**Hand-over note: arm for thread gauging**

I visited a builder of test cells for engine works. They need a six-axis articulated robot arm with a head that screws a go gauge into M8 threads in cylinder heads; today this is done by hand. We would make 400 a year.

**Arm**
- 13 kg at the flange, centred up to 50 mm ahead of it; 1,388 mm from waist axis to wrist centre
- repeats within ±0.1 mm
- three main axes at 140°/s or more, three wrist axes at 330°/s or more
- bare, the waist turns more than a full turn, forearm roll ±180°, wrist pitch ±100°, tool roll ±300°; the gauging cell uses only 80° of waist turn
- 150 kg at most, with the head

**Gauging**
- threads 14 mm deep, in and out within 3 s, with the depth reported
- a thread may lie 0.4 mm and 0.8° off its programmed place
- never more than 0.35 N m going in; at least 1 N m to back out a gauge that binds

**Fits to**
- the cell's table: four M12 on a 250 mm square, with 440 mm free behind the waist axis, plugs not counted
- tools to ISO 9409-1-40-4-M6
- their separate controller: 230 V three-phase, 3 kW. The gauge has its own control unit beside the table.

**Use**
- Indoors, after the washer; heads arrive dry.
- ISO 10218-1 applies. The arm must hold its place when power fails, and a hard stop must catch the loaded arm at full waist speed.
- Some cells will carry a gripper instead, and want two air lines and 24 V signals at the forearm.
- Their own fitters travel to the engine works, so forearm wiring must be exchangeable there without stripping the rest of the arm.

We have the usual robot maker's shop: turning, milling, grinding, routing, sheet metal, welding and heat treatment. Our suppliers do castings and forgings of every kind, mouldings, extrusions, gears, springs, coatings, electronics and drives.

# The design

**1. What the loads ask**

The worst holding case is the arm stretched level. The payload's centre is then 1.405 m from the shoulder axis. I estimate 50 kg of links and drives beyond that axis, centred 0.6 m out: 9.81 × (13 × 1.405 + 50 × 0.6) = 473 N m. At the elbow, 13 kg at 0.84 m and about 20 kg at 0.35 m give 176 N m. At wrist pitch, 13 × 9.81 × 0.147 = 19 N m.

**2. Dividing the reach**

The shoulder axis stands 130 mm ahead of the waist, the upper arm is 565, and the forearm is 690 with a 65 mm elbow offset: 130 + 565 + √(690² + 65²) = 1,388 mm. With the shoulder on the waist axis, the links would be 130 mm longer and the payload alone would add 17 N m at the shoulder. The waist bearing sees the same reach either way.

**3. Gears without backlash**

One arc minute of play in a planetary gear would move the wrist 0.4 mm at full reach, against the ±0.1 mm asked. All six axes therefore use strain-wave reducers with crossed-roller output bearings.

| Axis | Motor | Torque at the joint, rated / peak | Speed |
|---|---|---|---|
| J1 waist | 1.5 kW | 509 / 1,223 N m | 180°/s |
| J2 shoulder | 1.5 kW | 628 / 1,404 N m | 164°/s |
| J3 elbow | 750 W | 297 / 738 N m | 219°/s |
| J4 forearm roll | 200 W | 42 / 124 N m | 375°/s |
| J5 wrist pitch | 200 W | 35 / 56 N m | 375°/s |
| J6 tool roll | 100 W | 13 / 38 N m | 720°/s |

These allow 80% efficiency and are capped at what each reducer bears. J3's reducer input runs at 36.5 × 100 = 3,650 of its 4,000 rpm. Every joint's motor has a spring-closed brake, to hold the arm when power fails.

**4. Motors beside the joints**

A shoulder motor in line with its reducer would reach at least 117 + 158 = 275 mm from the mid-plane. Laid under the arm and belted, it leaves the belt cover at 138 + 54 = 192 mm. J1 to J5 are belted. J6's motor sits in the tilting wrist, in line with its reducer.

At the waist, the reducer leaves only 186 − 93 = 93 mm below it, too little for a 158 mm motor, which would also block the cables. The motor stands upright in a box behind the column. Panel and sockets end 391 mm behind the axis.

**5. Forked joints with a cable side and a belt side**

J2, J3 and J5 swing between two cheeks. One cheek holds the reducer. The other holds a hollow trunnion with a floating ball bearing, and the harness passes through it. Output screws are driven from that side before the trunnion closes it.

Friction carries the torque: at J2, 8 × 60 kN × 0.15 × 42 mm = 3,000 N m, twice the peak. Steel clamp rings keep the screw heads from crushing the aluminium. Dowels only clock the links. They are pressed into the loose links on the bench, because pressing them in through a reducer would load its rollers.

**6. Cast links**

A welded 4 mm steel arm weighs 31 kg per square metre of wall; 8 mm of cast aluminium weighs 21. The casting also brings its bearing bosses and pads with it. In the closed box 230 mm up the arm, peak shoulder torque gives about 1,404,000 / 228,000 = 6 MPa, so strength doesn't set the wall. The opening for the J3 motor is to be tested under load.

**7. A waist that turns past its own stop**

A fixed stop allows less than 360°. Here a dog on the shoulder pushes a slide 48 mm either way along a track behind the column, which allows ±190°. One of the slide's two one-shot dampers then meets the end of its trough: 36 kN × 30 mm = 1,080 J. At 234°/s I estimate the crash at 1,100 J, drive included, which is 20 J too much even if the motor no longer pushes. The waist is therefore held to 180°/s, where the crash is 651 J.

The crash twists the base with up to 36 kN × 0.16 m = 5.8 kN m. Four M12 at 46 kN hold 4 × 46 × 0.15 × 0.177 = 4.9 kN m by friction. The foot has two reamed 8 mm holes for dowels in the table, which take the rest.

**8. One harness inside, one conduit outside**

The leads of the J2 to J6 motors and two air hoses rise through the hollow waist reducer; those for the elbow and beyond pass the J2 and J3 trunnions. The forearm's harness plugs in there, so that it can be changed alone once one of its sockets can be wired on site. It passes the hollow J4 reducer between two clips with 252 mm between them, and the slack there takes the twist. Acetal tubes keep the leads off the fast shafts. The forearm's service plate carries two air unions and a 24 V signal socket.

The gauge's cable comes from its own unit, so it runs outside in a conduit. That suits the cell's small waist turn.

**9. A gauge that finds its thread**

The holder floats 1.2 mm and 1° each way. Its pivot lies 50 mm above the gauge's tip, so a tilt of 0.8° at the thread's mouth takes 0.7 mm of shift, besides 0.4 mm for the thread's place and 0.1 mm for the arm. A float of 0.5 mm would miss tilted threads. The arm presses the gauge back 20 mm on a slide of 24 mm, and the gauge then screws itself in without the arm following. A laser reads the depth off a ring on that slide.

A slip clutch lets go at 0.3 N m going in. A current limit alone would also have to cover gear friction. A one-way roller clutch bridges it in reverse, for 1.2 N m.

**Making**
- Seven links and eight covers: A356, sand-cast, since 400 a year don't justify dies. This asks for 1.5° of draft and 2.5 mm of stock on the links' machined faces. The links are aged to T6 at the foundry.
- The upper arm is too long for our mill's table and is cut on the gantry router.
- Lids, motor plates and brackets: laser-cut steel, bent where needed. The J4 bracket, the junction plate and the head's frame and case are aluminium.
- Shafts, trunnions, tool flange and spindle: turned C45, ground at bearing seats. Seal tracks are hardened.
- Keyed 8 mm pitch pulleys: C45, for their keys. The others are aluminium.
- Waist dog and slide: tempered 42CrMo4.
- Bought: motors, reducers, bearings, belts, seals, dampers, plugs, clutches and the floating holder.

**Assembly and service**
1. Hang the bare base; fit the waist reducer, belt, harness guard and bottom plate, then the waist stop.
2. Bolt on the shoulder through its roof hatch.
3. Lower in the upper arm; fit reducer, trunnion, motor and belt. Repeat at the elbow.
4. Add the forearm's two halves, the wrist, the J6 drive and the flange.
5. Thread the harnesses, with the bottom plate off again to tighten the clip under the guard, and plug them in. Lower the waist motor's pulley into its belt, tension the belts (slotted plates; shims at J4), pin the origins and close the covers.
6. Bolt the arm to the table, then fit head and conduit.

Grease points of J2, J3 and J5 lie under the belt covers. Renewing the waist belt means taking the arm off the table.

**Check against the brief**
- Payload: holding torque met at full stretch, with estimated link masses. J4's bearing limits wrist acceleration to 1.5 g: 2.5 × an estimated 93 = 232 of 258 N m, to be tested once the forearm is weighed.
- Reach: met, 1,388 mm.
- Repeatability: to be tested.
- Speeds: met, 164°/s at the slowest main axis and 375°/s at the wrist, if the bought motors run at up to 6,000 rpm (J6: 120 × 50).
- Travel: met bare, at 380° in all, ±200°, ±120° and ±360°; how long the harness stands the twist at waist and forearm is to be tested. With head and conduit on, the waist has 90° (80° asked), pitch −84° to +100°, and tool roll ±180°.
- Mass: met, 135 kg, with 5 kg estimated for the head.
- Rear room and flange: met, 391 of 440 mm and 40-4-M6. Table: the four M12 fit, but the waist crash needs two dowel holes as well. This stays open until the cell builder agrees to them.
- Supply: 230 V met; 3 kW to be tested, since the motors' ratings add up to 4.25 kW. The cycle's draw must be worked out first, and accelerations lowered if it is too high.
- Gauging time: the gauge is driven 16 mm, 12.8 turns each way at 10 per second, 2.6 s; starts and stops to be tested.
- Thread offset and tilt: to be tested. Together they take 0.4 + 0.1 + 0.7 = 1.2 mm, which is all that the holder shifts, so the arm must repeat within ±0.1 mm and the bought holder's pivot may lie no higher than drawn. Its 1° of swing covers the 0.8°.
- Backing out: the motor gives 1.2 N m, and the floating holder is ordered to bear it. Going in, the clutch is set to 0.3 N m, but the spindle below it runs on when a gauge binds, and the wide holder adds to that. The sensing ring alone, 12 kg mm² at 63 rad/s, needs 0.015 s to stop on the 0.05 N m to spare, so a sudden jam passes 0.35 N m: missed until the clutch sits at the holder or the turning parts are much lighter; the peak is then to be tested. Depth reading: met, the ring lies 55 to 79 mm below a laser that reads 45 to 85 mm.
- Holding without power: all six axes have brakes, J1 to J5 through their belts. J2's must hold 473 / 164 = 2.9 N m at the motor, to be tested. A torn belt would let the arm drop; the risk assessment must settle what catches it.
- Waist stop: missed until the cell builder's controller is shown to hold the waist to 180°/s by a monitored limit, which slows long turns. At 234°/s the damper alone would fall 20 J short. At 180°/s the crash is 1,100 × (180 / 234)² = 651 J, and a motor that still pushes adds 1,223 × 0.03 / 0.16 = 229 J: 880 of the damper's 1,080 J, to be tested.
- ISO 10218-1: missed so far, and the rest is to be assessed. The buffers of J2, J3 and J5 aren't made for a full-speed crash, and whether they bear their drives' peak torque is to be tested. They must give way to stops that catch the loaded arm at full speed with its drive still pushing, sized from each joint's crash energy; this may cost some travel, but not the full reach, the fold for gauging or the ±100° of wrist pitch.
- Air and signals: met. Forearm wiring: missed so far. It unplugs under the elbow lid, but neither its junction socket (44 × 22 mm) nor its wrist socket (21 mm across corners) passes the 20 mm bore of the J4 tube. One of them must be a kind whose wired contacts clip in on site; drawing a new harness through is then to be tested.
- Dry hall: met. The covers have no gaskets, so the arm isn't for coolant spray.

**To be done next**

The model that follows still has the old buffers at shoulder, elbow and wrist pitch, the slip clutch above the spindle, and forearm sockets that don't pass the J4 tube.
1. Find out whether the cell builder's controller can monitor the waist's 180°/s and whether the table may have the two dowel holes, and crash a loaded arm into its stop at that speed. This holds up the release.
2. Work out the crashes at shoulder, elbow and wrist pitch, and redraw what catches them. This holds up the release too.
3. Choose a junction or wrist socket whose wired contacts clip in on site, and try drawing a new forearm harness through. This holds up the release too.
4. Move the slip clutch to the holder or make the turning parts much lighter, and measure the torque when a gauge jams. Find a supplier for the holder with 1.2 mm of float and try it on tilted threads. This holds up the gauging head only, not arms with a gripper.

design.py (build123d, millimetres) builds the pieces and their assembly, and ends with product, the parts list, where each made piece names the folder of its shop programs. Its other words: bodies: what moves as one, the first standing still; joins: how the copies of a body hold; joints: a tree, each at 0 in the pose drawn; stops: copies that meet at the end of a range; couples: gears, screws, belts and cables; followers: pushed along until they touch; springs: their two ends; cables: drawn only; order: each copy with the way it comes from, and how far; show: about six seconds of the product at work; stands: false if it is held, hung or bolted down; mounted: what a wall, door or bench holds; pushed: stays until it is moved on; part_of: the larger machine; yearly: how many are made in a year; spec: the ratings, loads, sizes and flows of such a product; drives: what moves each axis; tools: tool points with their payload. Part 1 of 5:

FILE: design.py
"""Six-axis arm, 13 kg payload and 1,388 mm reach, with a thread-gauging head.

Each link has its own frame: X along the link, Y across it (the cables run on the +Y side, the belts on the -Y side).
"""
import math
from bisect import bisect
from collections import defaultdict, namedtuple
from functools import cache
from itertools import accumulate

from build123d import *


# ---------------------------------------------------------------- axes
SHOULDER_AHEAD, SHOULDER_HIGH = 130, 450
UPPER_ARM, ELBOW_OFFSET, FOREARM, WRIST = 565, 65, 690, 97
POSE = {"J1": -90, "J2": 17, "J3": 149, "J4": 0, "J5": -76, "J6": 0}
# The controller's limits for the bare arm. The hard stops of J1, J2, J3 and J5 lie within a degree beyond them; J4 and J6 have none.
# With this head and its conduit on, the cell narrows them: J1 from -90 to 0, J5 from -84 to 100, J6 to 180 each way.
TRAVEL = {"J1": (-190, 190), "J2": (-90, 150), "J3": (-10, 157.5), "J4": (-200, 200), "J5": (-120, 120), "J6": (-360, 360)}

# ---------------------------------------------------------------- shop sizes
STOCK = 2.5  # left on cast faces for machining
DRAFT = math.tan(math.radians(1.5))
PLAY, WIDE_PLAY, LARGEST_BORED = 0.04, 0.15, 100  # of a pilot in a bored recess, and in a larger one, which is milled
TRUNNION_PLAY = 0.4  # its bearing lines a trunnion up with the reducer before its screws are tightened
DOWEL_PLAY = 0.2  # round the dowel in a reducer's output: the pilot centres the link, and the dowel only clocks it
SLIP, END_FLOAT = 0.04, 0.5  # round and behind the outer ring of a floating bearing
LEAD_IN, RING_GROOVE = 0.5, 1.6  # a bore's chamfer; the depth of a 2 mm O-ring's seat
PITCH = {3: 0.5, 4: 0.7, 5: 0.8, 6: 1, 8: 1.25, 10: 1.5, 12: 1.75, 16: 1.5}  # M16 is the fine thread of a cable gland
CLEAR = {3: 3.4, 4: 4.5, 5: 5.5, 6: 6.6, 8: 9, 10: 11, 12: 13.5}
AHEAD, BACK, NEAR, FAR, UP, DOWN = (1, 0, 0), (-1, 0, 0), (0, 1, 0), (0, -1, 0), (0, 0, 1), (0, 0, -1)

# Round machined features. kind: tap (blind), thread (through), drill (through), blind (drilled), ream, sink (flat floor), seat (milled), fit (bored, with a lead-in).
# way points out of the metal; above: how much stands over the mouth; cored: the size that the hole is cast to.
Cut = namedtuple("Cut", "kind d depth way points above cored", defaults=(0, 0))
Facing = namedtuple("Facing", "plane outline above")
Spigot = namedtuple("Spigot", "d depth way at clear")
Slot = namedtuple("Slot", "width depth way ends")
# A turned shape: (diameter, z where it ends) outside and inside, from z = start upward; grooves inside and necks outside: (diameter, from, to);
# taper: the length of a lead-in for a seal's lip, at the start; cone: (step, length) of one at that step's end; bell: the radius of the bore's mouth, at the start.
Turned = namedtuple("Turned", "start outer inner grooves chamfer necks taper cone bell", defaults=((), (), LEAD_IN, (), 0, (None, 0), 0))
SEAL_LEAD = math.tan(math.radians(20))


def circle_of(pcd, count, first=None):
    first = 180 / count if first is None else first
    return [(pcd / 2 * math.cos(t), pcd / 2 * math.sin(t)) for t in (math.radians(first + 360 * k / count) for k in range(count))]


def corners(u, v, about=(0, 0)):
    return [(about[0] + a * u, about[1] + b * v) for a, b in ((1, -1), (1, 1), (-1, 1), (-1, -1))]


def oblong(u0, u1, v0, v1, r):
    return [(u, v, r) for u, v in corners((u1 - u0) / 2 - r, (v1 - v0) / 2 - r, ((u0 + u1) / 2, (v0 + v1) / 2))]


def on(plane, spots):
    return [tuple(plane.from_local_coords((u, v, 0))) for u, v in spots]


def at_x(x, spots, z=0):
    return [(x, u, z + v) for u, v in spots]


def at_y(y, spots, about=(0, 0)):
    return [(about[0] + u, y, about[1] + v) for u, v in spots]


def at_z(z, spots=((0, 0),)):
    return [(u, v, z) for u, v in spots]


def flipped(spots):
    """The same side view, seen from +Y."""
    return [(s[0], -s[1], *s[2:]) for s in reversed(spots)]


def side(y):
    return Plane((0, y, 0), AHEAD, NEAR if y > 0 else FAR)


def leaning(at, degrees, across=0.0):
    """A plane there whose normal stands so far above the link's X."""
    x, z = circle_of(2, 1, degrees)[0]
    return Plane(at, (-z, 0, x), (x, across, z))


def pilot_bore(d):
    return d + (WIDE_PLAY - PLAY) * (d > LARGEST_BORED)


CENTRE = [(0, 0)]

# ---------------------------------------------------------------- drives
Plug = namedtuple("Plug", "name wide long")  # no plug fits another kind's socket
PLUG_LARGE, PLUG_MEDIUM, PLUG_SMALL, PLUG_ENCODER = Plug("Large plug", 22, 12), Plug("Medium plug", 16, 10), Plug("Small plug", 12, 8), Plug("Encoder plug", 9, 8)
PLUG_NOSE, PLUG_TIGHT, ENCODER_LONG, ENCODER_LEAD = 5, 0.04, 16, 4
Motor = namedtuple("Motor", "name frame length flange pilot pcd screw shaft reach torque peak grams lead plug")
SERVO_1500 = Motor("1500 W", 90, 158, 10, 80, 100, 6, 19, 40, 4.8, 14.3, 4700, 10, PLUG_LARGE)
SERVO_750 = Motor("750 W", 80, 128, 10, 70, 90, 6, 19, 40, 2.4, 7.2, 2900, 7, PLUG_MEDIUM)
SERVO_200 = Motor("200 W", 60, 102, 8, 50, 70, 5, 14, 25, 0.64, 1.9, 1200, 6, PLUG_SMALL)
SERVO_100 = Motor("100 W", 40, 86, 6, 30, 46, 3, 8, 14, 0.32, 0.95, 560, 5, PLUG_SMALL)  # with flying leads
MOTORS = (SERVO_1500, SERVO_750, SERVO_200, SERVO_100)
MOTOR_PILOT_HIGH, LEAD_OUTLET = 2.5, (24, 3, -74)
Key = namedtuple("Key", "shaft width length sunk screw washer washer_thick")  # DIN 6885 A, and the end screw with its washer
KEYS = {key.shaft: key for key in (Key(19, 6, 20, 3.5, 6, 24, 2), Key(14, 5, 10, 3, 4, 18, 1.5), Key(8, 2, 10, 1.2, 3, 11, 1))}  # in the pulleys
GENERATOR_KEYS = {19: KEYS[19]._replace(length=14), 8: KEYS[8]._replace(length=6)}  # in the wave generators' short, hard hubs

# Strain-wave units; z runs from the output face toward the input.
Cup = namedtuple("Cup", "name hub proud body seat flange thick spigot spigot_high pcd count screw out_pcd out_count out_screw dowel bore grams")
CUP_50 = Cup("50", 112, 5, 158, 69, 190, 16, 135, 4, 174, 14, 8, 84, 8, 12, 6, 19, 8900)
CUP_40 = Cup("40", 90, 5, 127, 51, 160, 16, 110, 4, 144, 10, 8, 68, 8, 10, 6, 19, 5000)
CUP_17 = Cup("17", 38, 3, 62, 18, 79, 7, 48, 2, 71, 8, 4, 27, 6, 5, 3, 8, 520)
CUP_J6 = CUP_17._replace(name="17-50", out_screw=4)
# A hat unit has two grease ports in its input cover; posts: M4 threads beside them.
Hat = namedtuple("Hat", "name hub proud flange seat spigot spigot_end shaft bore length pcd count screw out_pcd out_count out_screw dowel in_pcd in_count in_screw grams ports posts")
HAT_50 = Hat("J1", 175, 22, 214, 54, 130, 72, 74, 58, 93, 200, 12, 8, 154, 12, 8, 6, 66, 6, 4, 14500, [circle_of(160, 1, turn)[0] for turn in (25, 155)], corners(24, 52))
HAT_25 = Hat("J4", 90, 14, 112, 36, 60, 46, 38, 25, 56, 102, 12, 4, 77, 12, 4, 3, 31.5, 4, 3, 2100, [(25, -27), (-25, -27)], [])
REDUCTION = {"J1": 80, "J2": 120, "J3": 100, "J4": 50, "J5": 80, "J6": 50}  # at full speed J3's size 40 runs at 3,650 of its 4,000 rpm
REDUCER_PEAK = {"J1": 1223, "J2": 1404, "J3": 738, "J4": 127, "J5": 56, "J6": 44}  # N m
REDUCER_MEAN = {"J1": 675, "J2": 1057, "J3": 484, "J4": 72, "J5": 35, "J6": 34}
SPEED = {"J1": 180, "J2": 164, "J3": 219, "J4": 375, "J5": 375, "J6": 720}  # J1's is a monitored limit: at 234 its crash damper would fall short
# With 13 kg the controller accelerates the wrist by 1.5 g at most: J4's bearing then sees 2.5 x 93 of the 258 N m that it may carry.
EFFICIENCY = 0.8
DOWEL_LONG = {3: 10, 6: 16}
DOWEL_SUNK = {d: long / 2 + 0.5 for d, long in DOWEL_LONG.items()}  # in the piece that it is pressed into

Bearing = namedtuple("Bearing", "name bore outer wide")
FLOATING = B6818, B6815, B6807, B6801 = Bearing("6818", 90, 115, 13), Bearing("6815", 75, 95, 10), Bearing("6807", 35, 47, 7), Bearing("6801", 12, 21, 5)
B3004, B3900, B6002 = Bearing("3004", 20, 42, 16), Bearing("3900", 10, 22, 10), Bearing("6002", 15, 32, 9)  # the first two: double-row, angular contact

# HTD belts: pitch, width, pitch line over the tips, back, groove radius and depth, and the pulley's flange.
Tooth = namedtuple("Tooth", "pitch wide line back groove deep flange")
HTD8, HTD5 = Tooth(8, 20, 0.69, 2.4, 2.6, 3.5, 2), Tooth(5, 9, 0.57, 1.6, 1.6, 2.2, 1.5)
Pulley = namedtuple("Pulley", "name tooth teeth bore boss boss_long")
Belt = namedtuple("Belt", "length small large")
PULLEY_22, PULLEY_20 = Pulley("Large motor pulley", HTD8, 22, 19, 0, 0), Pulley("Small motor pulley", HTD5, 20, 14, 0, 0)
BELTS = {
    "J1": Belt(784, PULLEY_22, Pulley("J1 pulley", HTD8, 36, HAT_50.bore, 82, 3)),  # it sets the motor's cover outside the shoulder's swing
    "J2": Belt(584, PULLEY_22, Pulley("J2 pulley", HTD8, 30, 19, 27, 5)),
    "J3": Belt(584, PULLEY_22, Pulley("J3 pulley", HTD8, 34, 19, 27, 5)),
    "J4": Belt(230, PULLEY_20, Pulley("J4 pulley", HTD5, 32, HAT_25.bore, 44, 2)),
    "J5": Belt(400, PULLEY_20, Pulley("J5 pulley", HTD5, 20, 8, 13, 3)),
}
PULLEY_SOCKET = 3  # how far a pulley laps over a hollow input shaft

# Input housings; z runs from the reducer's flange outward.
SEAL_WRIST, SEAL_INPUT, SEAL_WAIST = (14, 22, 4), (26, 37, 7), (210, 240, 15)  # DIN 3760: shaft, bore, width
# cone: the shaft's lead-in for the seal, to DIN 3760. ports: nipple and drain plug, so far out that a 14 mm coupler passes pulley and belt.
Input = namedtuple("Input", "name bearing thick boss first length seal cone clip clip_groove port ports")
INPUT_LARGE = Input("Large", B3004, 12, 54, 15, 35, SEAL_INPUT, 3.6, 1.75, 44.5, 6, circle_of(102, 2, 77))
INPUT_ELBOW = INPUT_LARGE._replace(thick=17, ports=circle_of(116, 2, 72))
INPUT_SMALL = Input("Small", B3900, 11, 29, 8, 20.5, SEAL_WRIST, 2.7, 1, 23, 4, circle_of(56, 2))
Gallery = namedtuple("Gallery", "d plug plug_d plug_long")  # a drilled grease way, and the expander plug that closes its outer end
GALLERIES = {6: Gallery(4, "Large gallery plug", 5, 5.5), 4: Gallery(2.5, "Small gallery plug", 4, 4)}
GALLERY_SPREAD = 0.04  # the ball spreads the plug's ribbed sleeve until it bites its drilled seat, whatever that one's size
PORT_DEEP = {6: 7, 4: 5}  # thread of a grease port over a gallery
GREASE_WAY, PORT_RING = 5, 5  # drilled through base and elbow block to the hat units' ports; bore of the O-ring at each

# Forked joints. face: the reducer's output face from the middle; hub, gap: half widths of the inner link and of the fork.
Fork = namedtuple("Fork", "unit input motor bearing face wall hub gap trunnion trunnion_pcd trunnion_screw trunnion_thick")
FORKS = {
    "J2": Fork(CUP_50, INPUT_LARGE, SERVO_1500, B6818, 32, 16, 85, 88, 146, 132, 6, 8),
    "J3": Fork(CUP_40, INPUT_ELBOW, SERVO_750, B6815, 38, 13, 73, 76, 126, 108, 6, 8),
    "J5": Fork(CUP_17, INPUT_SMALL, SERVO_200, B6807, 34, 5, 43, 45, 63, 56, 3, 4),
}
CLAMP_RINGS = {"J2": (105, 62, 8), "J3": (86, 50, 8), "J5": (40, 14, 3)}
LINER_SEAT = B6818.outer + 8  # J2's support bearing floats in a turned steel liner, bonded into the upper arm
# J2 and J3 are centred in their reducers' output bores by a ground pin, whose hole is finished in one clamping with the support bearing's seat.
CENTRED, CENTRING_PIN, HUB_CLEAR = ("J2", "J3"), 25, 1
Plate = namedtuple("Plate", "motor thick outline slots screw slant", defaults=(0,))  # the belt runs toward the joint, `slant` degrees above x
SLOT_TRAVEL = 4


def tip_radius(pulley):
    return pulley.teeth * pulley.tooth.pitch / math.tau - pulley.tooth.line


def centres(belt):
    """The distance between the shafts at which that belt is taut."""
    pitch = belt.small.tooth.pitch
    free, step = belt.length - pitch * (belt.small.teeth + belt.large.teeth) / 2, pitch * (belt.large.teeth - belt.small.teeth) / math.pi
    return (free + math.sqrt(free * free - 2 * step * step)) / 4


def pulley_length(pulley):
    return pulley.boss_long + pulley.tooth.flange + pulley.tooth.wide + 2


def seat_of(joint):
    """From the middle of a fork to the faces that carry the reducer and the trunnion."""
    return FORKS[joint].face + FORKS[joint].unit.seat


def rim_of(joint):
    """From the middle of a fork to the faces that carry the covers and the motor plate."""
    fork, pulley = FORKS[joint], BELTS[joint].large
    end = seat_of(joint) + fork.unit.thick + fork.input.first + fork.input.bearing.wide + pulley_length(pulley)
    return end + pulley.tooth.flange - 1 - fork.motor.reach


def motor_plane(joint, axis, slant):
    """A motor's flange on the belt side of a fork; its x points to the joint, `slant` degrees above the link's X."""
    toward = Vector(math.cos(math.radians(slant)), 0, math.sin(math.radians(slant)))
    return Plane(Vector(axis[0], -rim_of(joint), axis[1]) - toward * centres(BELTS[joint]), toward, FAR)


J2_AXIS, J3_AXIS, J5_AXIS = (SHOULDER_AHEAD, SHOULDER_HIGH), (UPPER_ARM, 0), (FOREARM, 0)
J1_FACE, J4_FACE, J6_FACE = 186, 280, 83  # output faces along their axes
J2_BELT_SLANT, J3_BELT_SLANT = 60, -12.5
J1_MOTOR_HIGH = J1_FACE - HAT_50.length - pulley_length(BELTS["J1"].large) + 1 + SERVO_1500.reach
J4_MOTOR_AHEAD = J4_FACE - HAT_25.length - BELTS["J4"].large.boss_long - HTD5.flange - 1 - SERVO_200.reach
MOTOR_AT = {
    "J1": Plane((0, centres(BELTS["J1"]), J1_MOTOR_HIGH), FAR, DOWN),
    "J2": Plane(motor_plane("J2", J2_AXIS, J2_BELT_SLANT).origin, AHEAD, FAR),
    "J3": motor_plane("J3", J3_AXIS, J3_BELT_SLANT),
    "J4": Plane((J4_MOTOR_AHEAD, 0, ELBOW_OFFSET - centres(BELTS["J4"])), UP, AHEAD),
    "J5": motor_plane("J5", J5_AXIS, 0),
}
PLATES = {
    "J1": Plate(SERVO_1500, 8, oblong(-46, 46, -68, 68, 8), corners(30, 57), 6),
    "J2": Plate(SERVO_1500, 6, oblong(-65, 65, -46, 46, 14), corners(55, 22), 6, J2_BELT_SLANT),
    "J3": Plate(SERVO_750, 6, [(53, -32, 9), (53, 32, 9), (-32, 32, 9), (-50, 0, 10), (-32, -32, 9)], [(52, -30), (52, 30), (-50, 0)], 6),
    "J5": Plate(SERVO_200, 6, oblong(-49, 49, -33, 33, 6), corners(40, 22), 4),
}

# ---------------------------------------------------------------- hard stops and origin pins
# Polyurethane buffers on studs, with their seats on each link: J2 forward; J2 back, J3 back and J3 forward; J5 both ways.
Buffer = namedtuple("Buffer", "name d high stud stud_long")
BUFFER_40, BUFFER_20 = Buffer("Large buffer", 40, 20, 8, 10), Buffer("Small buffer", 20, 20, 6, 8)
BUFFERS = {
    "shoulder": [(BUFFER_40, leaning((108, y, 305), 37)) for y in (-26, 26)],
    "upper arm": [(BUFFER_40, leaning((169, -106, 57), 157, -DRAFT)), *[(BUFFER_40, leaning((482, y, 66), 10.5)) for y in (-25, 25)],
                  *[(BUFFER_20, leaning((455, y, -20.5), -68)) for y in (-63.5, 63.5)]],
    "forearm": [(BUFFER_40, leaning((610, 0, 0), 0))],
}
# The waist turns more than once round: a dog under the shoulder pushes a slide along a track behind the column, until one of the slide's
# two crash dampers meets the end of its trough. A damper stops the loaded, stretched arm and its spinning drive from full speed,
# and is then renewed. In the track's frame u runs outward, and v along it.
WAIST_STOP_TURN, WAIST_STOP_TRAVEL, WAIST_STOP_THICK, SLIDE_PLAY = 62, 48, 10, 0.3
WAIST_STOP = Plane((0, 0, 203)).rotated((0, 0, WAIST_STOP_TURN))
DAMPER = namedtuple("Damper", "d long cap cap_long stud stroke kilonewtons")(30, 46, 20, 4, 8, 30, 36)
SLIDE_AT = Vector(150, 38, -25)  # the middle of the slide's tab, on the dampers' axis
SLIDE_INNER, SLIDE_OUTER, SLIDE_LIP, SLIDE_SUNK, SLIDE_TAIL = 128, 165, 174, 8, 12
SLIDE_TAB, SLIDE_NOSE, NOSE_HIGH, SLIDE_CORNER = (30, 18), 14, 25, 14
TROUGH_HALF, TROUGH_END = SLIDE_TAB[0] / 2 + 2, SLIDE_TAB[1] / 2 + DAMPER.long + WAIST_STOP_TRAVEL
TROUGH = oblong(SLIDE_AT.X - TROUGH_HALF, SLIDE_AT.X + TROUGH_HALF, SLIDE_AT.Y - TROUGH_END, SLIDE_AT.Y + TROUGH_END, 11)
TROUGH_FLOOR, TROUGH_WALL = SLIDE_AT.Z - TROUGH_HALF, 14
WAIST_STOP_SCREWS = [(185, v) for v in (-42, -18, 6, 30, 54)]
WAIST_STOP_PLATE = [(SLIDE_OUTER + 3.5, -55, 3), (*WAIST_STOP_SCREWS[0], 13), (*WAIST_STOP_SCREWS[-1], 13), (SLIDE_OUTER + 3.5, 67, 3)]  # holds the slide's lip down
DOG_OUT, DOG_TURN, DOG_D, DOG_LOW, DOG_LONG, DOG_LUG = 160, -41, 25, 215, 76, 22
DOG_SCREW, DOG_SCREW_LONG, DOG_GROOVE = 274, 14, 18  # a screw whose tip bears in its groove locks the dog in
DOG_AT = circle_of(2 * DOG_OUT, 1, DOG_TURN)[0]
NOSE_AT = round(DOG_OUT * math.sin(math.radians(DOG_TURN + 90 - WAIST_STOP_TURN)) * math.cos(math.radians(TRAVEL["J1"][1] - 180)), 1)
# A pin through a reamed hole in each of two links sets a joint's origin: J1 at 30 degrees, J3 and J4 at 90, the others at 0.
Origin = namedtuple("Origin", "d in_fork in_hub")
ORIGINS = {"J2": Origin(6, (0, -88), (-88, 0)), "J3": Origin(6, (80, 0), (0, 80)), "J5": Origin(4, (0, 36), (0, 36))}
J1_ORIGIN, J1_ORIGIN_HIGH, J4_ORIGIN = 149, 211, 71
J1_ORIGIN_PAD = (*circle_of(2 * J1_ORIGIN, 1, 120)[0], J1_ORIGIN_HIGH)

# ---------------------------------------------------------------- base (the product's frame; its rear is +Y)
FOOT, FOOT_THICK, FOOT_BOLTS, FOOT_RELIEF, RELIEF_HIGH, ANCHOR = 300, 35, 250, 146, 6, 50
BASE_TOP, COLUMN_R, COLLAR_R, BASE_WALL = 226, 135, 140, 13
REAR_BOX, REAR_BOX_TOP = oblong(-109, 109, 0, 362, 22), 196
BASE_REAR = Plane((0, 365, 112), BACK, NEAR)
J1_SEAT = J1_FACE - HAT_50.seat
J1_SHELF, SHELF_THICK = J1_MOTOR_HIGH - PLATES["J1"].thick, 11
J1_HATCH = Plane((0, centres(BELTS["J1"]), REAR_BOX_TOP + 3))
BOTTOM_PLATE, BOTTOM_SCREWS = oblong(-71, 71, -74, 336, 10), [(x, y) for x in (-64, 64) for y in (-60, 67, 195, 322)]
PANEL, PANEL_THICK, PANEL_SCREWS = oblong(-102, 102, -70, 70, 8), 4, [(u, v) for u in (-94, 0, 94) for v in (-63, 63)]
FOOT_DOWELS, BASE_CLAMPS = [(-130, 0), (130, 0)], [(51, 258), (-51, 258)]  # under the foot; under the shelf, for power and for signals
LIFTING_FACE, LIFTING_RIBS, LIFTING_ROWS = 120, (205, 285), (125, 165)  # the robot is hoisted by two brackets, on four M10 each
J1_GREASE = [Plane(Vector(port).normalized() * (COLUMN_R + 2) + Vector(0, 0, J1_SEAT - 8), UP, (*port, 0)) for port in HAT_50.ports]  # behind the column's sides
FRAME_EARTH, OUTER_EARTH = (77, J1_HATCH.origin.Y, J1_HATCH.origin.Z), (-85, 185, REAR_BOX_TOP - 2)  # on bare, machined metal

# ---------------------------------------------------------------- shoulder
SKIRT_R, SKIRT_LOW, DECK, SHOULDER_WALL = 137, 230, 338, 10
LUG_LOW, LUG_HIGH = 233, 262
NECK_D, NECK_TOP, SLEEVE_LONG = 200, SKIRT_LOW - 2, 30
DECK_BREAK, DECK_FRONT, DECK_SLOPE = -36, 100, 33
SHOULDER_NEAR = [(*J2_AXIS, 110), (66, 352, 80)]
SHOULDER_FAR = [(*J2_AXIS, 110), (-14, 318, 30), (-15, 261, 30), (88, 261, 30)]
SHOULDER_FLOOR, SPOT_FACE = J1_FACE + 16, 2
J1_OUTPUT_SCREWS = [spot for spot in circle_of(HAT_50.out_pcd, 18) if abs(spot[1]) < 60]  # those that a driver reaches between the cheeks
DECK_REAR = Plane((DECK_BREAK, 0, DECK)).rotated((0, -DECK_SLOPE, 0))
DECK_SCREWS, DECK_HALF, DECK_TAIL = [(u, way * v) for u, v in ((-54, 60), (-26, 76)) for way in (-1, 1)], 86, 76  # on the slope, clear of the arm
DECK_PLUG = [(-102, 0)]
SHEET = 2
HARNESS_CLAMPS = {"J2": (84, 352), "J3": (497, 40)}  # in the cable side's cheeks
TUBE_SCREWS = {"J1": circle_of(68, 3, 60), "J4": circle_of(36, 3, 90)}
Tube = namedtuple("Tube", "length d bore pilot pilot_long flange")
TUBES, TUBE_FLANGE = {"J1": Tube(146, 55, 50, HAT_50.bore - 2, 13, 80), "J4": Tube(86, 22.8, 20, HAT_25.bore - 1, 9, 46)}, 4
# A fixed guard on four posts covers the J1 pulley and its screws from below; the tube ends inside it, behind a bell mouth
GUARD_D, GUARD_FLATS, GUARD_THICK, GUARD_BELL, GUARD_POST = 126, 108, 12, 5, 55
GUARD_TOP = J1_FACE - HAT_50.spigot_end - GUARD_POST
# Rubber-lined clips (DIN 3016) grip the harness under the J1 tube, and at both ends of the length that J4 twists
Clip = namedtuple("Clip", "name bore beside high")  # where the bundle's middle lies from the screw's seat
CLIP_LARGE, CLIP_SMALL, CLIP_WIDE, CLIP_TABS = Clip("Large harness clip", 25, 24, 15.5), Clip("Small harness clip", 16, 16, 11), 12, 1.6
Angle = namedtuple("Angle", "foot leg screws nut")  # a bent bracket for a clip: its two lengths, and the holes in each, from its outer corner
ANGLES = {"Elbow clip bracket": Angle(16, 57, [(11, -9), (11, 9)], (50, 8)), "Forearm clip bracket": Angle(28, 29, [(23, -9), (23, 9)], (22, -8))}
ANGLE_HALF, ANGLE_BEND, ANGLE_CORNER, CLINCH_HOLE = 15, 2, 4, 5.4

# ---------------------------------------------------------------- upper arm
ARM_HUB_R, ARM_WALL = 106, 8
ARM_ROWS = [(0, -78, 102, 78, 5), (70, -76, 103, 78, 5), (130, -70, 103, 76, 4.5), (230, -57, 102, 78, 4.2), (320, -46, 100, 94, 4.2), (390, -27, 97, 102, 4.2), (450, -8, 90, 102, 4.2)]
ARM_HEAD = [(*J3_AXIS, 97), (374, 40, 58)]
ARM_THROAT = [(720, -150, 10), (720, 150, 10), (478, 150, 10), (490, -22, 22), (490, -150, 10)]
ELBOW_SWEEP = [(560, -150, 10), (560, 15, 10), (240, -89, 10), (240, -150, 10)]
ARM_PLUGS = [((131, -31), 81, 10), ((95, 85), 81, 5)]  # place, face and size of the threads in both sides by which the casting is clamped; screws close them
ARM_LEDGE = [(0, 0, 70), (*ARM_PLUGS[0][0], 11), (*ARM_PLUGS[1][0], 8), (30, 85, 8)]  # the raised field round the hub, on which those screws lie
ARM_BACK_PLUG = Plane((66, 0, 105))  # a thread for the user's brackets; a screw closes it
EYE_AT = (537, -98, 100)  # for hanging hoses, not for hoisting

# ---------------------------------------------------------------- elbow block
ELBOW_HUB_R, ELBOW_WALL, ELBOW_END = 78, 6, 272
ELBOW_ROWS = [(-50, 22, 116, 50, 3.5), (-44, 10, 128, 62, 4), (-25, 2, 134, 68, 4.5), (100, 0, 135, 69, 4.5), (200, 0, 133, 68, 4.2), (ELBOW_END + STOCK, 0, 130, 65, 3.6)]
ELBOW_BELLY = Plane((0, 0, -2), AHEAD, DOWN)
ELBOW_ROOF = Plane((0, 0, 136))
ELBOW_LID, ELBOW_LID_SCREWS = oblong(-36, 150, -42, 42, 12), [(x, y) for x in (-27, 57, 141) for y in (-35, 35)]
ELBOW_PLUGS, ELBOW_PLUG_SEAT = [(-24, 110), (100, 119), (226, 116)], 58  # threads in both sides for clamping and for the user's brackets; screws close them
ELBOW_CEILING, JUNCTION_THICK = 125, 8
JUNCTION = Plane((144, 0, 87), UP, BACK)  # where the forearm's harness is plugged to the arm's
JUNCTION_SCREWS = [(JUNCTION.origin.X - JUNCTION_THICK / 2, y) for y in (-15, 15)]
ELBOW_ANGLE = Vector(JUNCTION.origin.X, CLIP_SMALL.high + 0.3, ELBOW_OFFSET + CLIP_SMALL.beside / 2)  # on the junction plate's back
J4_SEAT = J4_FACE - HAT_25.seat
J4_GREASE = [Plane((J4_SEAT - 6, -63.5, ELBOW_OFFSET + z), AHEAD, FAR) for z, _ in HAT_25.ports]  # on the belt side
BRACKET_THICK, BRACKET_EARS = 10, [(J4_MOTOR_AHEAD + 5, y) for y in (-40, 40)]
BRACKET_EAR, BRACKET_SHIM = 7, 4  # the shims are chosen in tenths to tension the J4 belt; without them it has 8 of slack

# ---------------------------------------------------------------- forearm (X on the J4 line, from the elbow)
FOREARM_START, FOREARM_SEAM, FOREARM_WALL, FORK_ROOT = 274, 442, 6, 604
EXTENSION_ROWS = [(FOREARM_START - STOCK, -59, 64, 63, 3.4), (350, -57, 61, 62, 3.8), (FOREARM_SEAM + STOCK, -58, 59, 62, 4.2)]
FORK_ROWS = [(FOREARM_SEAM - 4 - STOCK, -58, 59, 62, 4.2), (550, -58, 59, 62, 4.4), (604, -55, 56, 61, 4.4), (660, -38, 38, 56, 4.4)]
FORK_SIDE = [(*J5_AXIS, 49), (461, 39, 14), (461, -39, 14)]
SEAM_PILOT, SEAM_SCREWS, SEAM_DOWEL = 90, corners(29, 42), [(53, 0)]
SEAM_BORE, FOREARM_ANGLE = 56, Vector(FOREARM_SEAM - 4 - SHEET, -CLIP_SMALL.high, CLIP_SMALL.beside / 2)  # the bracket reaches through the bore
FORK_PLUGS, FORK_PLUG_SEAT = [(458, 0), (572, 0)], 57.5  # threads in its top for the user's brackets; screws close them
FORK_HATCH = Plane((520, 0, -60), AHEAD, DOWN)
SERVICE_PLATE, SERVICE_SCREWS = oblong(-44, 44, -38, 38, 8), corners(37, 31)
WRIST_SOCKET = Plane((611, seat_of("J5") + STOCK, 0), AHEAD, NEAR)  # takes the J6 motor's two plugs under the cable cover
WRIST_SOCKET_HALF, WRIST_SOCKET_SCREWS = 7.5, [(0, -20.5), (0, 20.5)]

# ---------------------------------------------------------------- wrist and flange
WRIST_R, NOSE_D, NOSE_END = 49, 84, 68
J6_SEAT = J6_FACE - CUP_J6.seat - CUP_J6.thick
WRIST_FACE = J6_SEAT - 8
NOSE_PORTS = [Plane((0, way * NOSE_D / 2, 3.4), AHEAD, (0, way, 0)) for way in (-1, 1)]  # J6's grease goes in at one and out at the other
FLANGE_PILOT, FLANGE_RECESS, FLANGE_PCD = 50, 25, 40  # ISO 9409-1-40-4-M6

# ---------------------------------------------------------------- covers
# Outline, height, width of the crowned edge, wall, screw, metal under its head, screws at the rim, screws on posts, pads for the conduit, label seats.
Cover = namedtuple("Cover", "outline high edge wall screw grip screws posts pads labels", defaults=((), (), ()))
POSTS = {"J2": circle_of(106, 2, 96), "J3": circle_of(100, 2, -10)}
TRUNNION_CLOCK = {"J2": 6, "J3": 20, "J5": 30}
COVERS = {
    "Shoulder cable cover": Cover(flipped(SHOULDER_NEAR), 34, 46, 4, 4, 8, flipped([(4, 314)]), flipped([(J2_AXIS[0] + u, J2_AXIS[1] + v) for u, v in POSTS["J2"]]),
                                  flipped([(51, 437)]), [flipped([(202, 443), (202, 467)]), flipped([(54, 329), (78, 329)])]),
    "Shoulder belt cover": Cover(SHOULDER_FAR, 54, 22, 4, 4, 22, [(130, 553), (228, 418), (124, 276), (-38, 289), (40, 500)]),
    "Arm cable cover": Cover(flipped(ARM_HEAD), 32, 44, 4, 4, 8, flipped([(390, -22)]), flipped([(UPPER_ARM + u, v) for u, v in POSTS["J3"]]),
                             flipped([(522, 70)]), [flipped([(469, -24), (493, -28)])]),
    "Arm belt cover": Cover(ARM_HEAD, 53, 26, 4, 4, 22, [(655, 0), (565, 90), (410, 91), (450, -48), (565, -90)]),
    "Wrist cable cover": Cover(FORK_SIDE, 16, 11, 3.5, 3, 4, [(456, 44), (456, -44), (545, 44), (545, -44), (606, 44), (606, -44), (729, 17), (729, -17)]),
    "Wrist belt cover": Cover(FORK_SIDE, 36, 9, 3.5, 3, 10, [(456, 44), (456, -44), (560, 45), (560, -45), (650, 44), (650, -44)]),
    "J4 motor cover": Cover(oblong(83, 244, -53, 53, 15), 22, 11, 3.5, 3, 4, corners(70, 43, (163.5, 0))),
    "J1 motor cover": Cover(oblong(-88, 88, -58, 58, 22), 76, 10, 4, 4, 42, corners(80, 30)),
}
COVER_SEAM, COVER_STOCK, POST_GRIP, PAD_SUNK = 0.6, 4, 27, 0.5  # the step at the seam; metal cast onto the rim; metal under a post screw; spot face
Socket = namedtuple("Socket", "long wide")  # half sizes of the part behind the flange
SOCKET_LARGE, SOCKET_SMALL, SOCKET_FLANGE, SOCKET_FRONT, SOCKET_BACK = Socket(31, 17), Socket(22, 11), 3, 22, 18
SOCKETS = {"Power socket": (SOCKET_LARGE, (-46, -33)), "Signal socket": (SOCKET_SMALL, (54, -41))}  # on the panel
AIR_INLETS, EARTH_AT = [(8.5, -44), (8.5, -24)], (-81, 4)  # on the panel
AIR_OUTLETS, HAND_SOCKET = [(-21, -15.5), (-21, 15.5)], (-21, 0)  # on the forearm's service plate
UNION_LONG, HAND_SOCKET_LONG = 22, 10  # behind their hexagons
HOSES = (6, 4)  # up to the elbow, and through J4
Board = namedtuple("Board", "long wide at holes cells", defaults=((),))
BATTERY_BOARD, SIGNAL_BOARD = Board(150, 56, (0, 23), corners(70.5, 23.5), corners(30, 13, (-6, 0))), Board(38, 48, (11, 0), corners(15, 20))
BOARD_THICK, STANDOFF, BATTERY_PLUG, SIGNAL_PLUG = 1.6, 8, 66, -11

# ---------------------------------------------------------------- conduit and gauging head (X along J6, from the wrist centre)
CONDUIT_D, CLAMP_HIGH, CONDUIT_SEAT, CONDUIT_END = 30, 32, 16, 632
ELBOW_CLAMP, FORK_CLAMP = (241, 0, 133), (592, 0, 59)
HEAD_BACK, HEAD_PLATE, HEAD_FRONT, HEAD_HALF, HEAD_HIGH, HEAD_SHEET = 102, 10, 321, 55, 302, 2
HEAD_DECK, HEAD_BEND, ADAPTER_D = 12, 2, 78
HEAD_FLOOR = HEAD_DECK - HEAD_HIGH / 2
SPINDLE_AT = 294
FLOAT, GAUGE_PRESS, GAUGE_DEPTH = 24, 20, 16  # the arm presses the gauge back, and it screws itself in: 4 stay free at each end
FLOAT_SPRING = namedtuple("Spring", "wire outer coils free")(0.8, 9, 18, 56)
SPINDLE_LOW, HOLDER_TOP, HOLDER_LOW, GAUGE_TIP = -157, -182, -225, -249
SPINDLE_TOP, SPINDLE_PIN, SHANK_TOP, SPRING_TOP, STUB, CLUTCH_LONG = -61, -120, -114, -66, 10, 33
SPINDLE_CLIP = (14.3, HEAD_FLOOR, HEAD_FLOOR + 1.1)  # groove for DIN 471 15x1
# N m. Running in, the clutch lets go of a gauge that binds; running out, a roller freewheel bridges it, up to the gear motor's current limit.
SLIP_TORQUE, BACK_OUT_TORQUE = 0.3, 1.2
CLUTCH_LOW, FREEWHEEL_LOW, FREEWHEEL = SPINDLE_TOP + 9, SPINDLE_TOP + 22, Bearing("HF0812", 8, 12, 12)
LANTERN_D, LANTERN_FLANGE, LANTERN_THICK = 30, 54, 6  # it holds the gear motor and the spindle's upper bearing on one axis
HOLDER_PIVOT, HOLDER_SHIFT, HOLDER_TILT = -199, 1.2, 1  # the floating holder lets the gauge find the thread's axis
GAUGE_POSTS, POST_LONG = corners(17, 32, (SPINDLE_AT, 0)), 120
GAUGE_DECK = HEAD_FLOOR + POST_LONG + 4
GAUGE_MOTOR_AT, GAUGE_PILOT, GAUGE_SCREWS, GAUGE_PLATE_FRONT = GAUGE_DECK + LANTERN_THICK, 26, corners(16, 16), 24
CLUTCH_SCREWS = (CLUTCH_LOW + STUB / 2, CLUTCH_LOW + CLUTCH_LONG - 4)
GAUGE_MOTOR_LONG, GAUGE_MOTOR_FLANGE, GAUGE_SOCKETS = 120, 6.5, [(PLUG_SMALL, -12.5), (PLUG_SMALL, 12.5), (PLUG_ENCODER, 0)]
GROMMETS = (165, 223, 267)
HEAD_GLAND, GLAND_LONG, HEAD_CABLE = (-40, -34), 25, 10
SENSOR_AT, SENSOR_SCREWS, SENSOR_HIGH = SPINDLE_AT - 24, [(-3.5, -14), (-3.5, 14)], 25  # it looks down on the sensing ring
KEEPERS, CAP_THICK = [(SPINDLE_AT, -23), (SPINDLE_AT, 23)], 3
DECK_SCREWS_Y, CASE_SCREWS_Y, DOOR_SCREWS_X = (-35, 35), (-44, 44), (140, 290)


# ================================================================ sketches and bodies that many pieces use
def half_section(points):
    """The sketch of a turned shape, from (radius, z) corners."""
    return Face(Wire.make_polygon([(r, 0, z) for r, z in points]))


def turned(points, plane=Plane.XY, blends=()):
    """A body of revolution about the plane's normal; blends: (index of a corner, radius)."""
    sketch = half_section(points)
    for k, radius in blends:
        sketch = sketch.fillet_2d(radius, [sketch.vertices().sort_by_distance((points[k][0], 0, points[k][1]))[0]])
    return plane * Solid.revolve(sketch, 360, Axis.Z)


def rod(d, at, way, length):
    return Solid.make_cylinder(d / 2, length, Plane(at, z_dir=way))


def block(x0, x1, y0, y1, z0, z1):
    return Solid.make_box(x1 - x0, y1 - y0, z1 - z0, Plane((x0, y0, z0)))


def outline(circles, inset=0.0):
    """The sketch inside a band laid anticlockwise round circles (u, v, radius)."""
    rounds = [(Vector(u, v), r - inset) for u, v, r in circles]
    normals = [math.atan2((b - a).Y, (b - a).X) - math.acos((ra - rb) / (b - a).length) for (a, ra), (b, rb) in zip(rounds, rounds[1:] + rounds[:1])]
    on = lambda k, turn: rounds[k % len(rounds)][0] + Vector(math.cos(turn), math.sin(turn)) * rounds[k % len(rounds)][1]
    edges = []
    for k, leaves in enumerate(normals):
        meets = normals[k - 1]
        edges.append(Edge.make_three_point_arc(on(k, meets), on(k, meets + (leaves - meets) % math.tau / 2), on(k, leaves)))
        edges.append(Edge.make_line(on(k, leaves), on(k + 1, leaves)))
    return Face(Wire(edges))


def slab(circles, *levels, plane=Plane.XY):
    """A drafted body of that outline, through levels (height above the plane, inset)."""
    return Solid.make_loft([plane.offset(h) * outline(circles, inset).outer_wire() for h, inset in levels], ruled=True)


def cheek(circles, y0, y1, rim, inset=0.0):
    """A body across a link from y0 to y1 that has its outline at the rim and grows by the draft toward the parting, y = 0."""
    levels = (y0, 0, y1) if y0 * y1 < 0 else (y0, y1)
    return slab(circles, *[(-y, inset + (abs(y) - rim) * DRAFT) for y in levels], plane=Plane.XZ)


def pillow(circles, high, edge, inset=0.0, below=0.0):
    """A crowned cover's body on z = 0: steep at the rim, and level from `edge` inward."""
    fine = [(high + below) * math.sin(t) ** 0.62 for t in (k * math.pi / 400 for k in range(201))]
    curve = [(h - below, inset + 2 * DRAFT * (h - below) + edge * (1 - abs(math.cos(k * math.pi / 400)) ** 0.62)) for k, h in enumerate(fine)]
    run = [0, *accumulate(math.dist(a, b) for a, b in zip(curve, curve[1:]))]
    spots = [(min(bisect(run, s := run[-1] * k / 11), 200) - 1, s) for k in range(12)]
    levels = [[a + (b - a) * (s - run[i]) / (run[i + 1] - run[i]) for a, b in zip(curve[i], curve[i + 1])] for i, s in spots]
    return Solid.make_loft([Pos(0, 0, h) * outline(circles, gone).outer_wire() for h, gone in levels])


def section(x, low, high, half, n):
    """A link's outline across X: low to high in Z, `half` to each side in Y; n: 2 an ellipse, 6 nearly square."""
    z, deep, lean, edges = (low + high) / 2, (high - low) / 2, DRAFT * half, []
    turns = [k * math.pi / 400 for k in range(401)]
    rise = [math.sin(t) ** (2 / n) if 0 < k < 400 else 0 for k, t in enumerate(turns)]
    for wide in (half, -half):
        fine = [Vector(x, wide * r, z + (deep - lean * r) * math.copysign(abs(math.cos(t)) ** (2 / n), math.cos(t))) for t, r in zip(turns, rise)]
        run = [0, *accumulate((b - a).length for a, b in zip(fine, fine[1:]))]
        spots = [(bisect(run, s := run[-1] * k / 12) - 1, s) for k in range(1, 12)]
        points = [fine[0], *(fine[i] + (fine[i + 1] - fine[i]) * ((s - run[i]) / (run[i + 1] - run[i])) for i, s in spots), fine[-1]]
        ways = [Vector(0, way * wide, -lean).normalized() * (run[-1] / 12) for way in (1, -1)]
        edges.append(Edge.make_spline(points, ways, parameters=list(range(13)), scale=False))
    return Wire(edges)


def even(rows, count=16):
    """Rows at even steps, on curves through the given ones that never overshoot them."""
    steps = [math.hypot(b[0] - a[0], max(abs(v - u) for u, v in zip(a[1:4], b[1:4]))) for a, b in zip(rows, rows[1:])]
    rates = [[(v - u) / h for u, v in zip(a, b)] for a, b, h in zip(rows, rows[1:], steps)]
    slopes = [rates[0], *([2 * p * q / (p + q) if p * q > 0 else 0 for p, q in zip(a, b)] for a, b in zip(rates, rates[1:])), rates[-1]]
    out = []
    for i in range(count):
        s, k = i * sum(steps) / (count - 1), 0
        while k < len(steps) - 1 and s > steps[k]:
            s, k = s - steps[k], k + 1
        t, h = s / steps[k], steps[k]
        out.append([(1 + 2 * t) * (1 - t) ** 2 * a + t * (1 - t) ** 2 * h * p + t * t * (3 - 2 * t) * b + t * t * (t - 1) * h * q
                    for a, b, p, q in zip(rows[k], rows[k + 1], slopes[k], slopes[k + 1])])
    return out


def beam(rows, wall=0.0):
    """A smooth body along X through rows (x, low, high, half width, fullness); with a wall, the room inside it."""
    return Solid.make_loft([section(x, low + wall, high - wall, half - wall, n) for x, low, high, half, n in even(rows)])


def barrel(radius, half, edge):
    """A joint's hub about Y, drafted to both sides."""
    tip = radius - half * DRAFT
    return turned([(0, -half), (tip, -half), (radius, 0), (tip, half), (0, half)], Plane((0, 0, 0), BACK, FAR), [(1, edge), (3, edge)])


def cutter(cut):
    """What one cut takes away, from z = 0 down."""
    r, deep = cut.d / 2, cut.depth
    if cut.kind == "tap":
        core, drilled = r - PITCH[cut.d] / 2, deep + 3 * PITCH[cut.d]
        return turned([(0, cut.above), (r, cut.above), (r, -deep), (core, -deep), (core, -drilled), (0, -drilled - core * 0.364)])
    if cut.kind == "ream":
        return turned([(0, cut.above), (r, cut.above), (r, -deep), (r - 0.1, -deep), (r - 0.1, -deep - 1), (0, -deep - 1 - (r - 0.1) * 0.364)])
    if cut.kind == "blind":
        return turned([(0, cut.above), (r, cut.above), (r, -deep), (0, -deep - r * 0.6)])
    if cut.kind == "fit":
        return turned([(0, 0), (r + LEAD_IN, 0), (r, -LEAD_IN), (r, -deep), (0, -deep)])
    return turned([(0, cut.above), (r, cut.above), (r, -deep), (0, -deep)])

def machine(cuts):
    """Takes faces, seats and holes out of the piece that is being built."""
    for cut in cuts:
        if isinstance(cut, Facing):
            extrude(cut.plane * outline(cut.outline), cut.above + 0.5, dir=cut.plane.z_dir, mode=Mode.SUBTRACT)
        elif isinstance(cut, Slot):
            a, b = map(Vector, cut.ends)
            sketch = Plane(a, b - a, cut.way) * outline([(0, 0, cut.width / 2), ((b - a).length, 0, cut.width / 2)])
            extrude(sketch, cut.depth, dir=-Vector(cut.way), mode=Mode.SUBTRACT)
        elif isinstance(cut, Spigot):
            r = cut.d / 2
            waste = [(r - LEAD_IN, 0), (r, -LEAD_IN), (r, -cut.depth), (cut.clear / 2, -cut.depth), (cut.clear / 2, 0)]
            add(turned(waste, Plane(cut.at, z_dir=cut.way)), mode=Mode.SUBTRACT)
        else:
            tool = cutter(cut)
            add([Plane(p, z_dir=cut.way) * tool for p in cut.points], mode=Mode.SUBTRACT)


def pad(plane, d, long, lean=DRAFT):
    """A cast boss that ends in that plane; with a negative length, a cast recess over it."""
    return turned([(0, 0), (d / 2, 0), (d / 2 + lean * abs(long), -long), (0, -long)], plane)


def both_sides(spot, y):
    return [Plane((spot[0], way * y, spot[1]), AHEAD, (0, way, 0)) for way in (1, -1)]


def cut_in(plane, kind, d, depth):
    return Cut(kind, d, depth, tuple(plane.z_dir), [tuple(plane.origin)])


def grease_ways(mouths, ports, way):
    """From the nipple's and the drain plug's seats on a casting, to the ports under a hat unit, which open that way."""
    cuts = [Cut("sink", PORT_RING + 4, RING_GROOVE, way, ports), Cut("blind", GREASE_WAY - 1, (Vector(ports[0]) - mouths[0].origin).dot(Vector(way)), way, ports)]
    for mouth, port in zip(mouths, ports):
        long = round((mouth.origin - Vector(port)).dot(mouth.z_dir), 1) + 1
        cuts += [cut_in(mouth, "tap", 6, 8), cut_in(mouth, "blind", GREASE_WAY, long)]
    return cuts


def buffer_threads(link):
    return [cut_in(seat, "tap", buffer.stud, buffer.stud_long + 2) for buffer, seat in BUFFERS[link]]


# ================================================================ links: each is a skin, less its cored room, less what is machined
def trough_pad():
    return slab(TROUGH, (TROUGH_FLOOR - 10, -TROUGH_WALL - 1.4), (STOCK, -TROUGH_WALL), plane=WAIST_STOP)


def stop_plate_pad():
    return slab(WAIST_STOP_PLATE, (-28, -1), (STOCK, -0.2), plane=WAIST_STOP)


@cache
def base_skin():
    half = FOOT / 2
    with BuildPart() as skin:
        add(slab(oblong(-half, half, -half, half, 18), (-STOCK, -0.4), (FOOT_THICK, 0.6)))
        fillet(skin.edges().group_by(Axis.Z)[-1], 4)
        with BuildPart() as box:
            add(slab(REAR_BOX, (-STOCK, -2), (REAR_BOX_TOP, 3)))
            fillet(box.edges().group_by(Axis.Z)[-1], 12)
        column = [(0, 30), (COLUMN_R + 12, 30), (COLUMN_R + 12, FOOT_THICK + 0.5), (COLUMN_R + 2, FOOT_THICK + 2), (COLUMN_R - 1, 185), (COLLAR_R, 189),
                  (COLLAR_R - 0.7, 213), (124, BASE_TOP + STOCK), (0, BASE_TOP + STOCK)]
        add(turned(column, Plane.XY.rotated((0, 0, 90)), [(3, 9), (4, 3), (5, 3), (6, 6)]))
        add(slab(oblong(-50, 50, -COLLAR_R - 2, -100, 8), (138, 0), (211, 1.5)))  # badge pad
        add(slab(COVERS["J1 motor cover"].outline, (-8, -0.4), (STOCK, 0), plane=J1_HATCH))
        add(slab(PANEL, (-18, 0), (STOCK, 0), plane=BASE_REAR))
        add([slab(oblong(-LIFTING_FACE - STOCK, LIFTING_FACE + STOCK, y - 11, y + 11, 4), (-STOCK, -4.8), (180, 0)) for y in LIFTING_RIBS])
        add([trough_pad(), stop_plate_pad()])
        add([pad(Plane(J1_ORIGIN_PAD), 22, 20), *[pad(mouth, 14, 6) for mouth in J1_GREASE]])
    return skin.part


@cache
def base_room():
    inside, floor = COLUMN_R - BASE_WALL, RELIEF_HIGH + 12
    with BuildPart() as room:
        add(slab(REAR_BOX, (floor, BASE_WALL), (REAR_BOX_TOP - BASE_WALL, BASE_WALL + 2)))
        fillet(room.edges().group_by(Axis.Z)[0] + room.edges().group_by(Axis.Z)[-1], 6)
        add([rod(2 * COLUMN_R, (0, 0, J1_SEAT - 16), UP, 100), trough_pad(), stop_plate_pad()], mode=Mode.SUBTRACT)
        add(block(-130, 130, 218, 326, J1_SHELF - SHELF_THICK, J1_SHELF + STOCK), mode=Mode.SUBTRACT)  # motor shelf
        add(slab(oblong(-38, 38, -70, 38, 30), (J1_SHELF - 20, 0), (J1_SHELF + 10, 0), plane=Plane((0, J1_HATCH.origin.Y, 0))))
        bore = HAT_50.spigot / 2 - STOCK
        add(turned([(0, floor), (inside, floor), (inside, J1_SEAT - 16), (bore, J1_SEAT - 16), (bore, J1_SEAT + STOCK), (inside, J1_SEAT + STOCK),
                    (inside, 194), (109, 205), (109, BASE_TOP + 5), (0, BASE_TOP + 5)], blends=[(1, 8), (2, 6), (5, 6)]))
        add(slab(oblong(-56, 56, -58, 320, 20), (-5, 0), (floor + 5, 0)))
        add(slab(oblong(-72, 72, -50, 50, 10), (-55, 0), (5, 0), plane=J1_HATCH))
        add(slab(oblong(-87, 87, -55, 55, 8), (-25, 0), (5, 0), plane=BASE_REAR))
        add(slab(TROUGH, (TROUGH_FLOOR + STOCK, STOCK), (NOSE_HIGH, STOCK), plane=WAIST_STOP))
    return room.part


ANCHOR_HOLES = Cut("drill", 14, FOOT_THICK, DOWN, at_z(0, corners(FOOT_BOLTS / 2, FOOT_BOLTS / 2)))
TROUGH_CORNERS = corners(TROUGH_HALF - 6, TROUGH_END - 6, (SLIDE_AT.X, SLIDE_AT.Y))
TRACK_END = SLIDE_AT.Y + SLIDE_TAB[1] / 2 + SLIDE_TAIL + WAIST_STOP_TRAVEL + DAMPER.stroke + 1
BASE_CUTS = [
    Facing(Plane((0, 0, 0), AHEAD, DOWN), oblong(-200, 200, -410, 200, 45), STOCK),
    Facing(Plane((0, 0, RELIEF_HIGH), AHEAD, DOWN), oblong(-FOOT_RELIEF / 2, FOOT_RELIEF / 2, -420, 210, 45), RELIEF_HIGH),
    Cut("ream", 8, 12, DOWN, at_z(0, FOOT_DOWELS)),
    Cut("tap", 4, 8, DOWN, at_z(RELIEF_HIGH, BOTTOM_SCREWS)),
    Cut("seat", 270, 0, UP, at_z(BASE_TOP), STOCK, 218),
    Cut("fit", SEAL_WAIST[1], SEAL_WAIST[2], UP, at_z(BASE_TOP), cored=218),
    Cut("seat", HAT_50.flange + 2, 0, UP, at_z(J1_SEAT), STOCK, HAT_50.spigot - 2 * STOCK),
    Cut("fit", HAT_50.spigot, 17, UP, at_z(J1_SEAT), cored=HAT_50.spigot - 2 * STOCK),
    Cut("thread", HAT_50.screw, 16, UP, at_z(J1_SEAT, circle_of(HAT_50.pcd, HAT_50.count))),
    *grease_ways(J1_GREASE, at_z(J1_SEAT, HAT_50.ports), UP),
    Facing(J1_HATCH, oblong(-125, 125, -60, 80, 42), WAIST_STOP.origin.Z + STOCK - J1_HATCH.origin.Z),
    Cut("tap", 4, 10, UP, on(J1_HATCH, COVERS["J1 motor cover"].screws)),
    Facing(Plane((0, J1_HATCH.origin.Y, J1_SHELF)), oblong(-71, 71, -49, 49, 11), STOCK),
    Cut("thread", 6, SHELF_THICK, UP, on(MOTOR_AT["J1"].offset(PLATES["J1"].thick), PLATES["J1"].slots)),
    Facing(BASE_REAR, oblong(-125, 125, -92, 92, 42), STOCK),
    Cut("tap", 4, 9, NEAR, on(BASE_REAR, PANEL_SCREWS)),
    Slot(20, 25, DOWN, at_z(0, [(x, -8.5 - FOOT / 2) for x in (-56, 56)])),  # datum face
    Cut("thread", 5, SHELF_THICK, UP, at_z(J1_SHELF, BASE_CLAMPS)),
    Cut("tap", 4, 10, UP, [FRAME_EARTH]), Cut("sink", 14, 0, UP, [OUTER_EARTH], 2), Cut("thread", 4, 11, UP, [OUTER_EARTH]),
    Cut("ream", 8, 12, UP, [J1_ORIGIN_PAD]),
    Facing(WAIST_STOP, oblong(SLIDE_INNER - SLIDE_PLAY, 202, -92, 162, 11), BASE_TOP - WAIST_STOP.origin.Z + STOCK),
    Facing(WAIST_STOP.offset(-SLIDE_SUNK), oblong(SLIDE_INNER - SLIDE_PLAY, SLIDE_LIP + SLIDE_PLAY, -100, TRACK_END, 18), SLIDE_SUNK),
    Facing(WAIST_STOP.offset(TROUGH_FLOOR), TROUGH, -TROUGH_FLOOR),
    *[Slot(12, DAMPER.d / 2 + 1 - SLIDE_AT.Z, UP, on(WAIST_STOP, ends)) for ends in (TROUGH_CORNERS[1:3], TROUGH_CORNERS[::3])],  # flats for the dampers
    Cut("drill", 8, 10, UP, on(WAIST_STOP.offset(TROUGH_FLOOR), [TROUGH[0][:2]])),  # drains the trough
    Cut("tap", 10, 17.5, UP, on(WAIST_STOP, WAIST_STOP_SCREWS)),
    *[Slot(20, 74, UP, [(way * (LIFTING_FACE + 10), y, 182) for y in (LIFTING_RIBS[0] - 26, LIFTING_RIBS[1] + 26)]) for way in (-1, 1)],
    *[Cut("tap", 10, 16, (way, 0, 0), [(way * LIFTING_FACE, y, z) for y in LIFTING_RIBS for z in LIFTING_ROWS]) for way in (-1, 1)],
]


def make_base():
    with BuildPart() as base:
        add(base_skin())
        add(base_room(), mode=Mode.SUBTRACT)
        machine([ANCHOR_HOLES, *BASE_CUTS])
    return base.part


def deck_line(sunk=0.0):
    """The shoulder's roof seen from the side: a slope at the rear, a level deck, and a slope that the arm folds onto."""
    fall = math.tan(math.radians(DECK_SLOPE))
    points = [(-170, 150), (169, 150), (169, 238 - 1.7 * sunk), (DECK_FRONT - sunk / 2, DECK - sunk), (DECK_BREAK + 0.3 * sunk, DECK - sunk),
              (-170, DECK - sunk - (170 + DECK_BREAK + 0.3 * sunk) * fall)]
    sketch = half_section(points)
    return sketch.fillet_2d(6, sketch.vertices().group_by(Axis.Z)[-1]).outer_wire()


def under_deck(sunk=0.0):
    gap = FORKS["J2"].gap
    return Solid.make_loft([Pos(0, y, 0) * deck_line(sunk + more) for y, more in ((-150, 5), (-gap, 0), (gap, 0), (150, 5))], ruled=True)


def screw_bosses(spots, y0, y1, d=13):
    return [rod(d, (x, y0, z), NEAR, y1 - y0) for x, z in spots]


def dog_lug():
    """Holds the waist stop's dog, in the foot of the belt side's cheek"""
    x, y = DOG_AT
    return cheek(oblong(x - DOG_LUG, x + DOG_LUG, LUG_LOW, DOG_LOW + DOG_LONG + 10, 4), y + DOG_LUG, y - DOG_LUG - 2, -y)


@cache
def shoulder_skin():
    gap, rim, neck = FORKS["J2"].gap, rim_of("J2"), NECK_D / 2 + STOCK
    with BuildPart() as skin:
        low = J1_FACE - 4 - STOCK
        add(turned([(0, low), (neck, low), (neck, SKIRT_LOW - 1), (SKIRT_R, SKIRT_LOW + 1), (SKIRT_R, DECK + 10), (0, DECK + 10)], Plane.XY.rotated((0, 0, -90)), [(3, 3)]))
        add(under_deck(), mode=Mode.INTERSECT)
        add(cheek(SHOULDER_NEAR, gap, rim + STOCK, rim))
        add(cheek(SHOULDER_FAR, -gap, -rim - STOCK, rim))
        add(cheek(oblong(-58, 46, LUG_LOW, 269, 5), 105, 144, 144))  # plain pad under the cable cover
        add(cheek(oblong(-158, -120, LUG_LOW, LUG_HIGH, 4), -24, 24, 24))  # lug for the J1 origin pin
        add(cheek(oblong(70, DOG_AT[0] + 15, LUG_LOW + 1, LUG_HIGH + 2, 4), DOG_AT[1] + 40, DOG_AT[1] - 16, -DOG_AT[1]))  # ties the dog's lug to the skirt
        add(dog_lug())
        add([pad(seat, buffer.d + 6, -20) for buffer, seat in BUFFERS["shoulder"]], mode=Mode.SUBTRACT)
    return skin.part


@cache
def shoulder_room():
    rim, pan, inside = rim_of("J2"), seat_of("J2") + STOCK, SKIRT_R - SHOULDER_WALL
    with BuildPart() as room:
        add(turned([(0, SHOULDER_FLOOR), (89, SHOULDER_FLOOR), (90, 240), (inside, 241), (inside, DECK), (0, DECK)], Plane.XY.rotated((0, 0, -90)), [(1, 3), (2, 5), (3, 5)]))
        add(under_deck(SHOULDER_WALL), mode=Mode.INTERSECT)
        add([pad(seat.offset(8), buffer.d + 18, 30) for buffer, seat in BUFFERS["shoulder"]], mode=Mode.SUBTRACT)
        add(rod(172, (0, 0, 250), UP, 95))  # hatch over the waist screws
        add(rod(HAT_50.bore - 2 - 2 * STOCK, (0, 0, 175), UP, 40))
        with BuildPart():
            add([cheek(SHOULDER_NEAR, pan, rim + 5, rim, 8), cheek(SHOULDER_FAR, -pan, -rim - 5, rim, 8)])
            add(block(-60, 150, -rim - 6, -rim + 13, 220, 344), mode=Mode.SUBTRACT)  # web that carries the motor
            add(dog_lug(), mode=Mode.SUBTRACT)
            add(screw_bosses(flipped(COVERS["Shoulder cable cover"].screws), pan - 1, rim + 6), mode=Mode.SUBTRACT)
            add(screw_bosses(COVERS["Shoulder belt cover"].screws, -rim - 6, 1 - pan), mode=Mode.SUBTRACT)
        add(slab(oblong(-48, 48, -47.5, 47.5, 8), (5, 0), (-170, 0), plane=MOTOR_AT["J2"]))
        add(cheek(oblong(6, 76, 292, 329, 14), 70, 118, 118))  # cable way into the cheek
    return room.part


def trunnion_threads(joint, axis):
    fork, seat = FORKS[joint], seat_of(joint)
    return Cut("thread", fork.trunnion_screw, seat - fork.gap, NEAR, at_y(seat, circle_of(fork.trunnion_pcd, 6, TRUNNION_CLOCK[joint]), axis))


def reducer_threads(joint, axis):
    fork, seat = FORKS[joint], seat_of(joint)
    return Cut("thread", fork.unit.screw, seat - fork.gap, FAR, at_y(-seat, circle_of(fork.unit.pcd, fork.unit.count), axis))
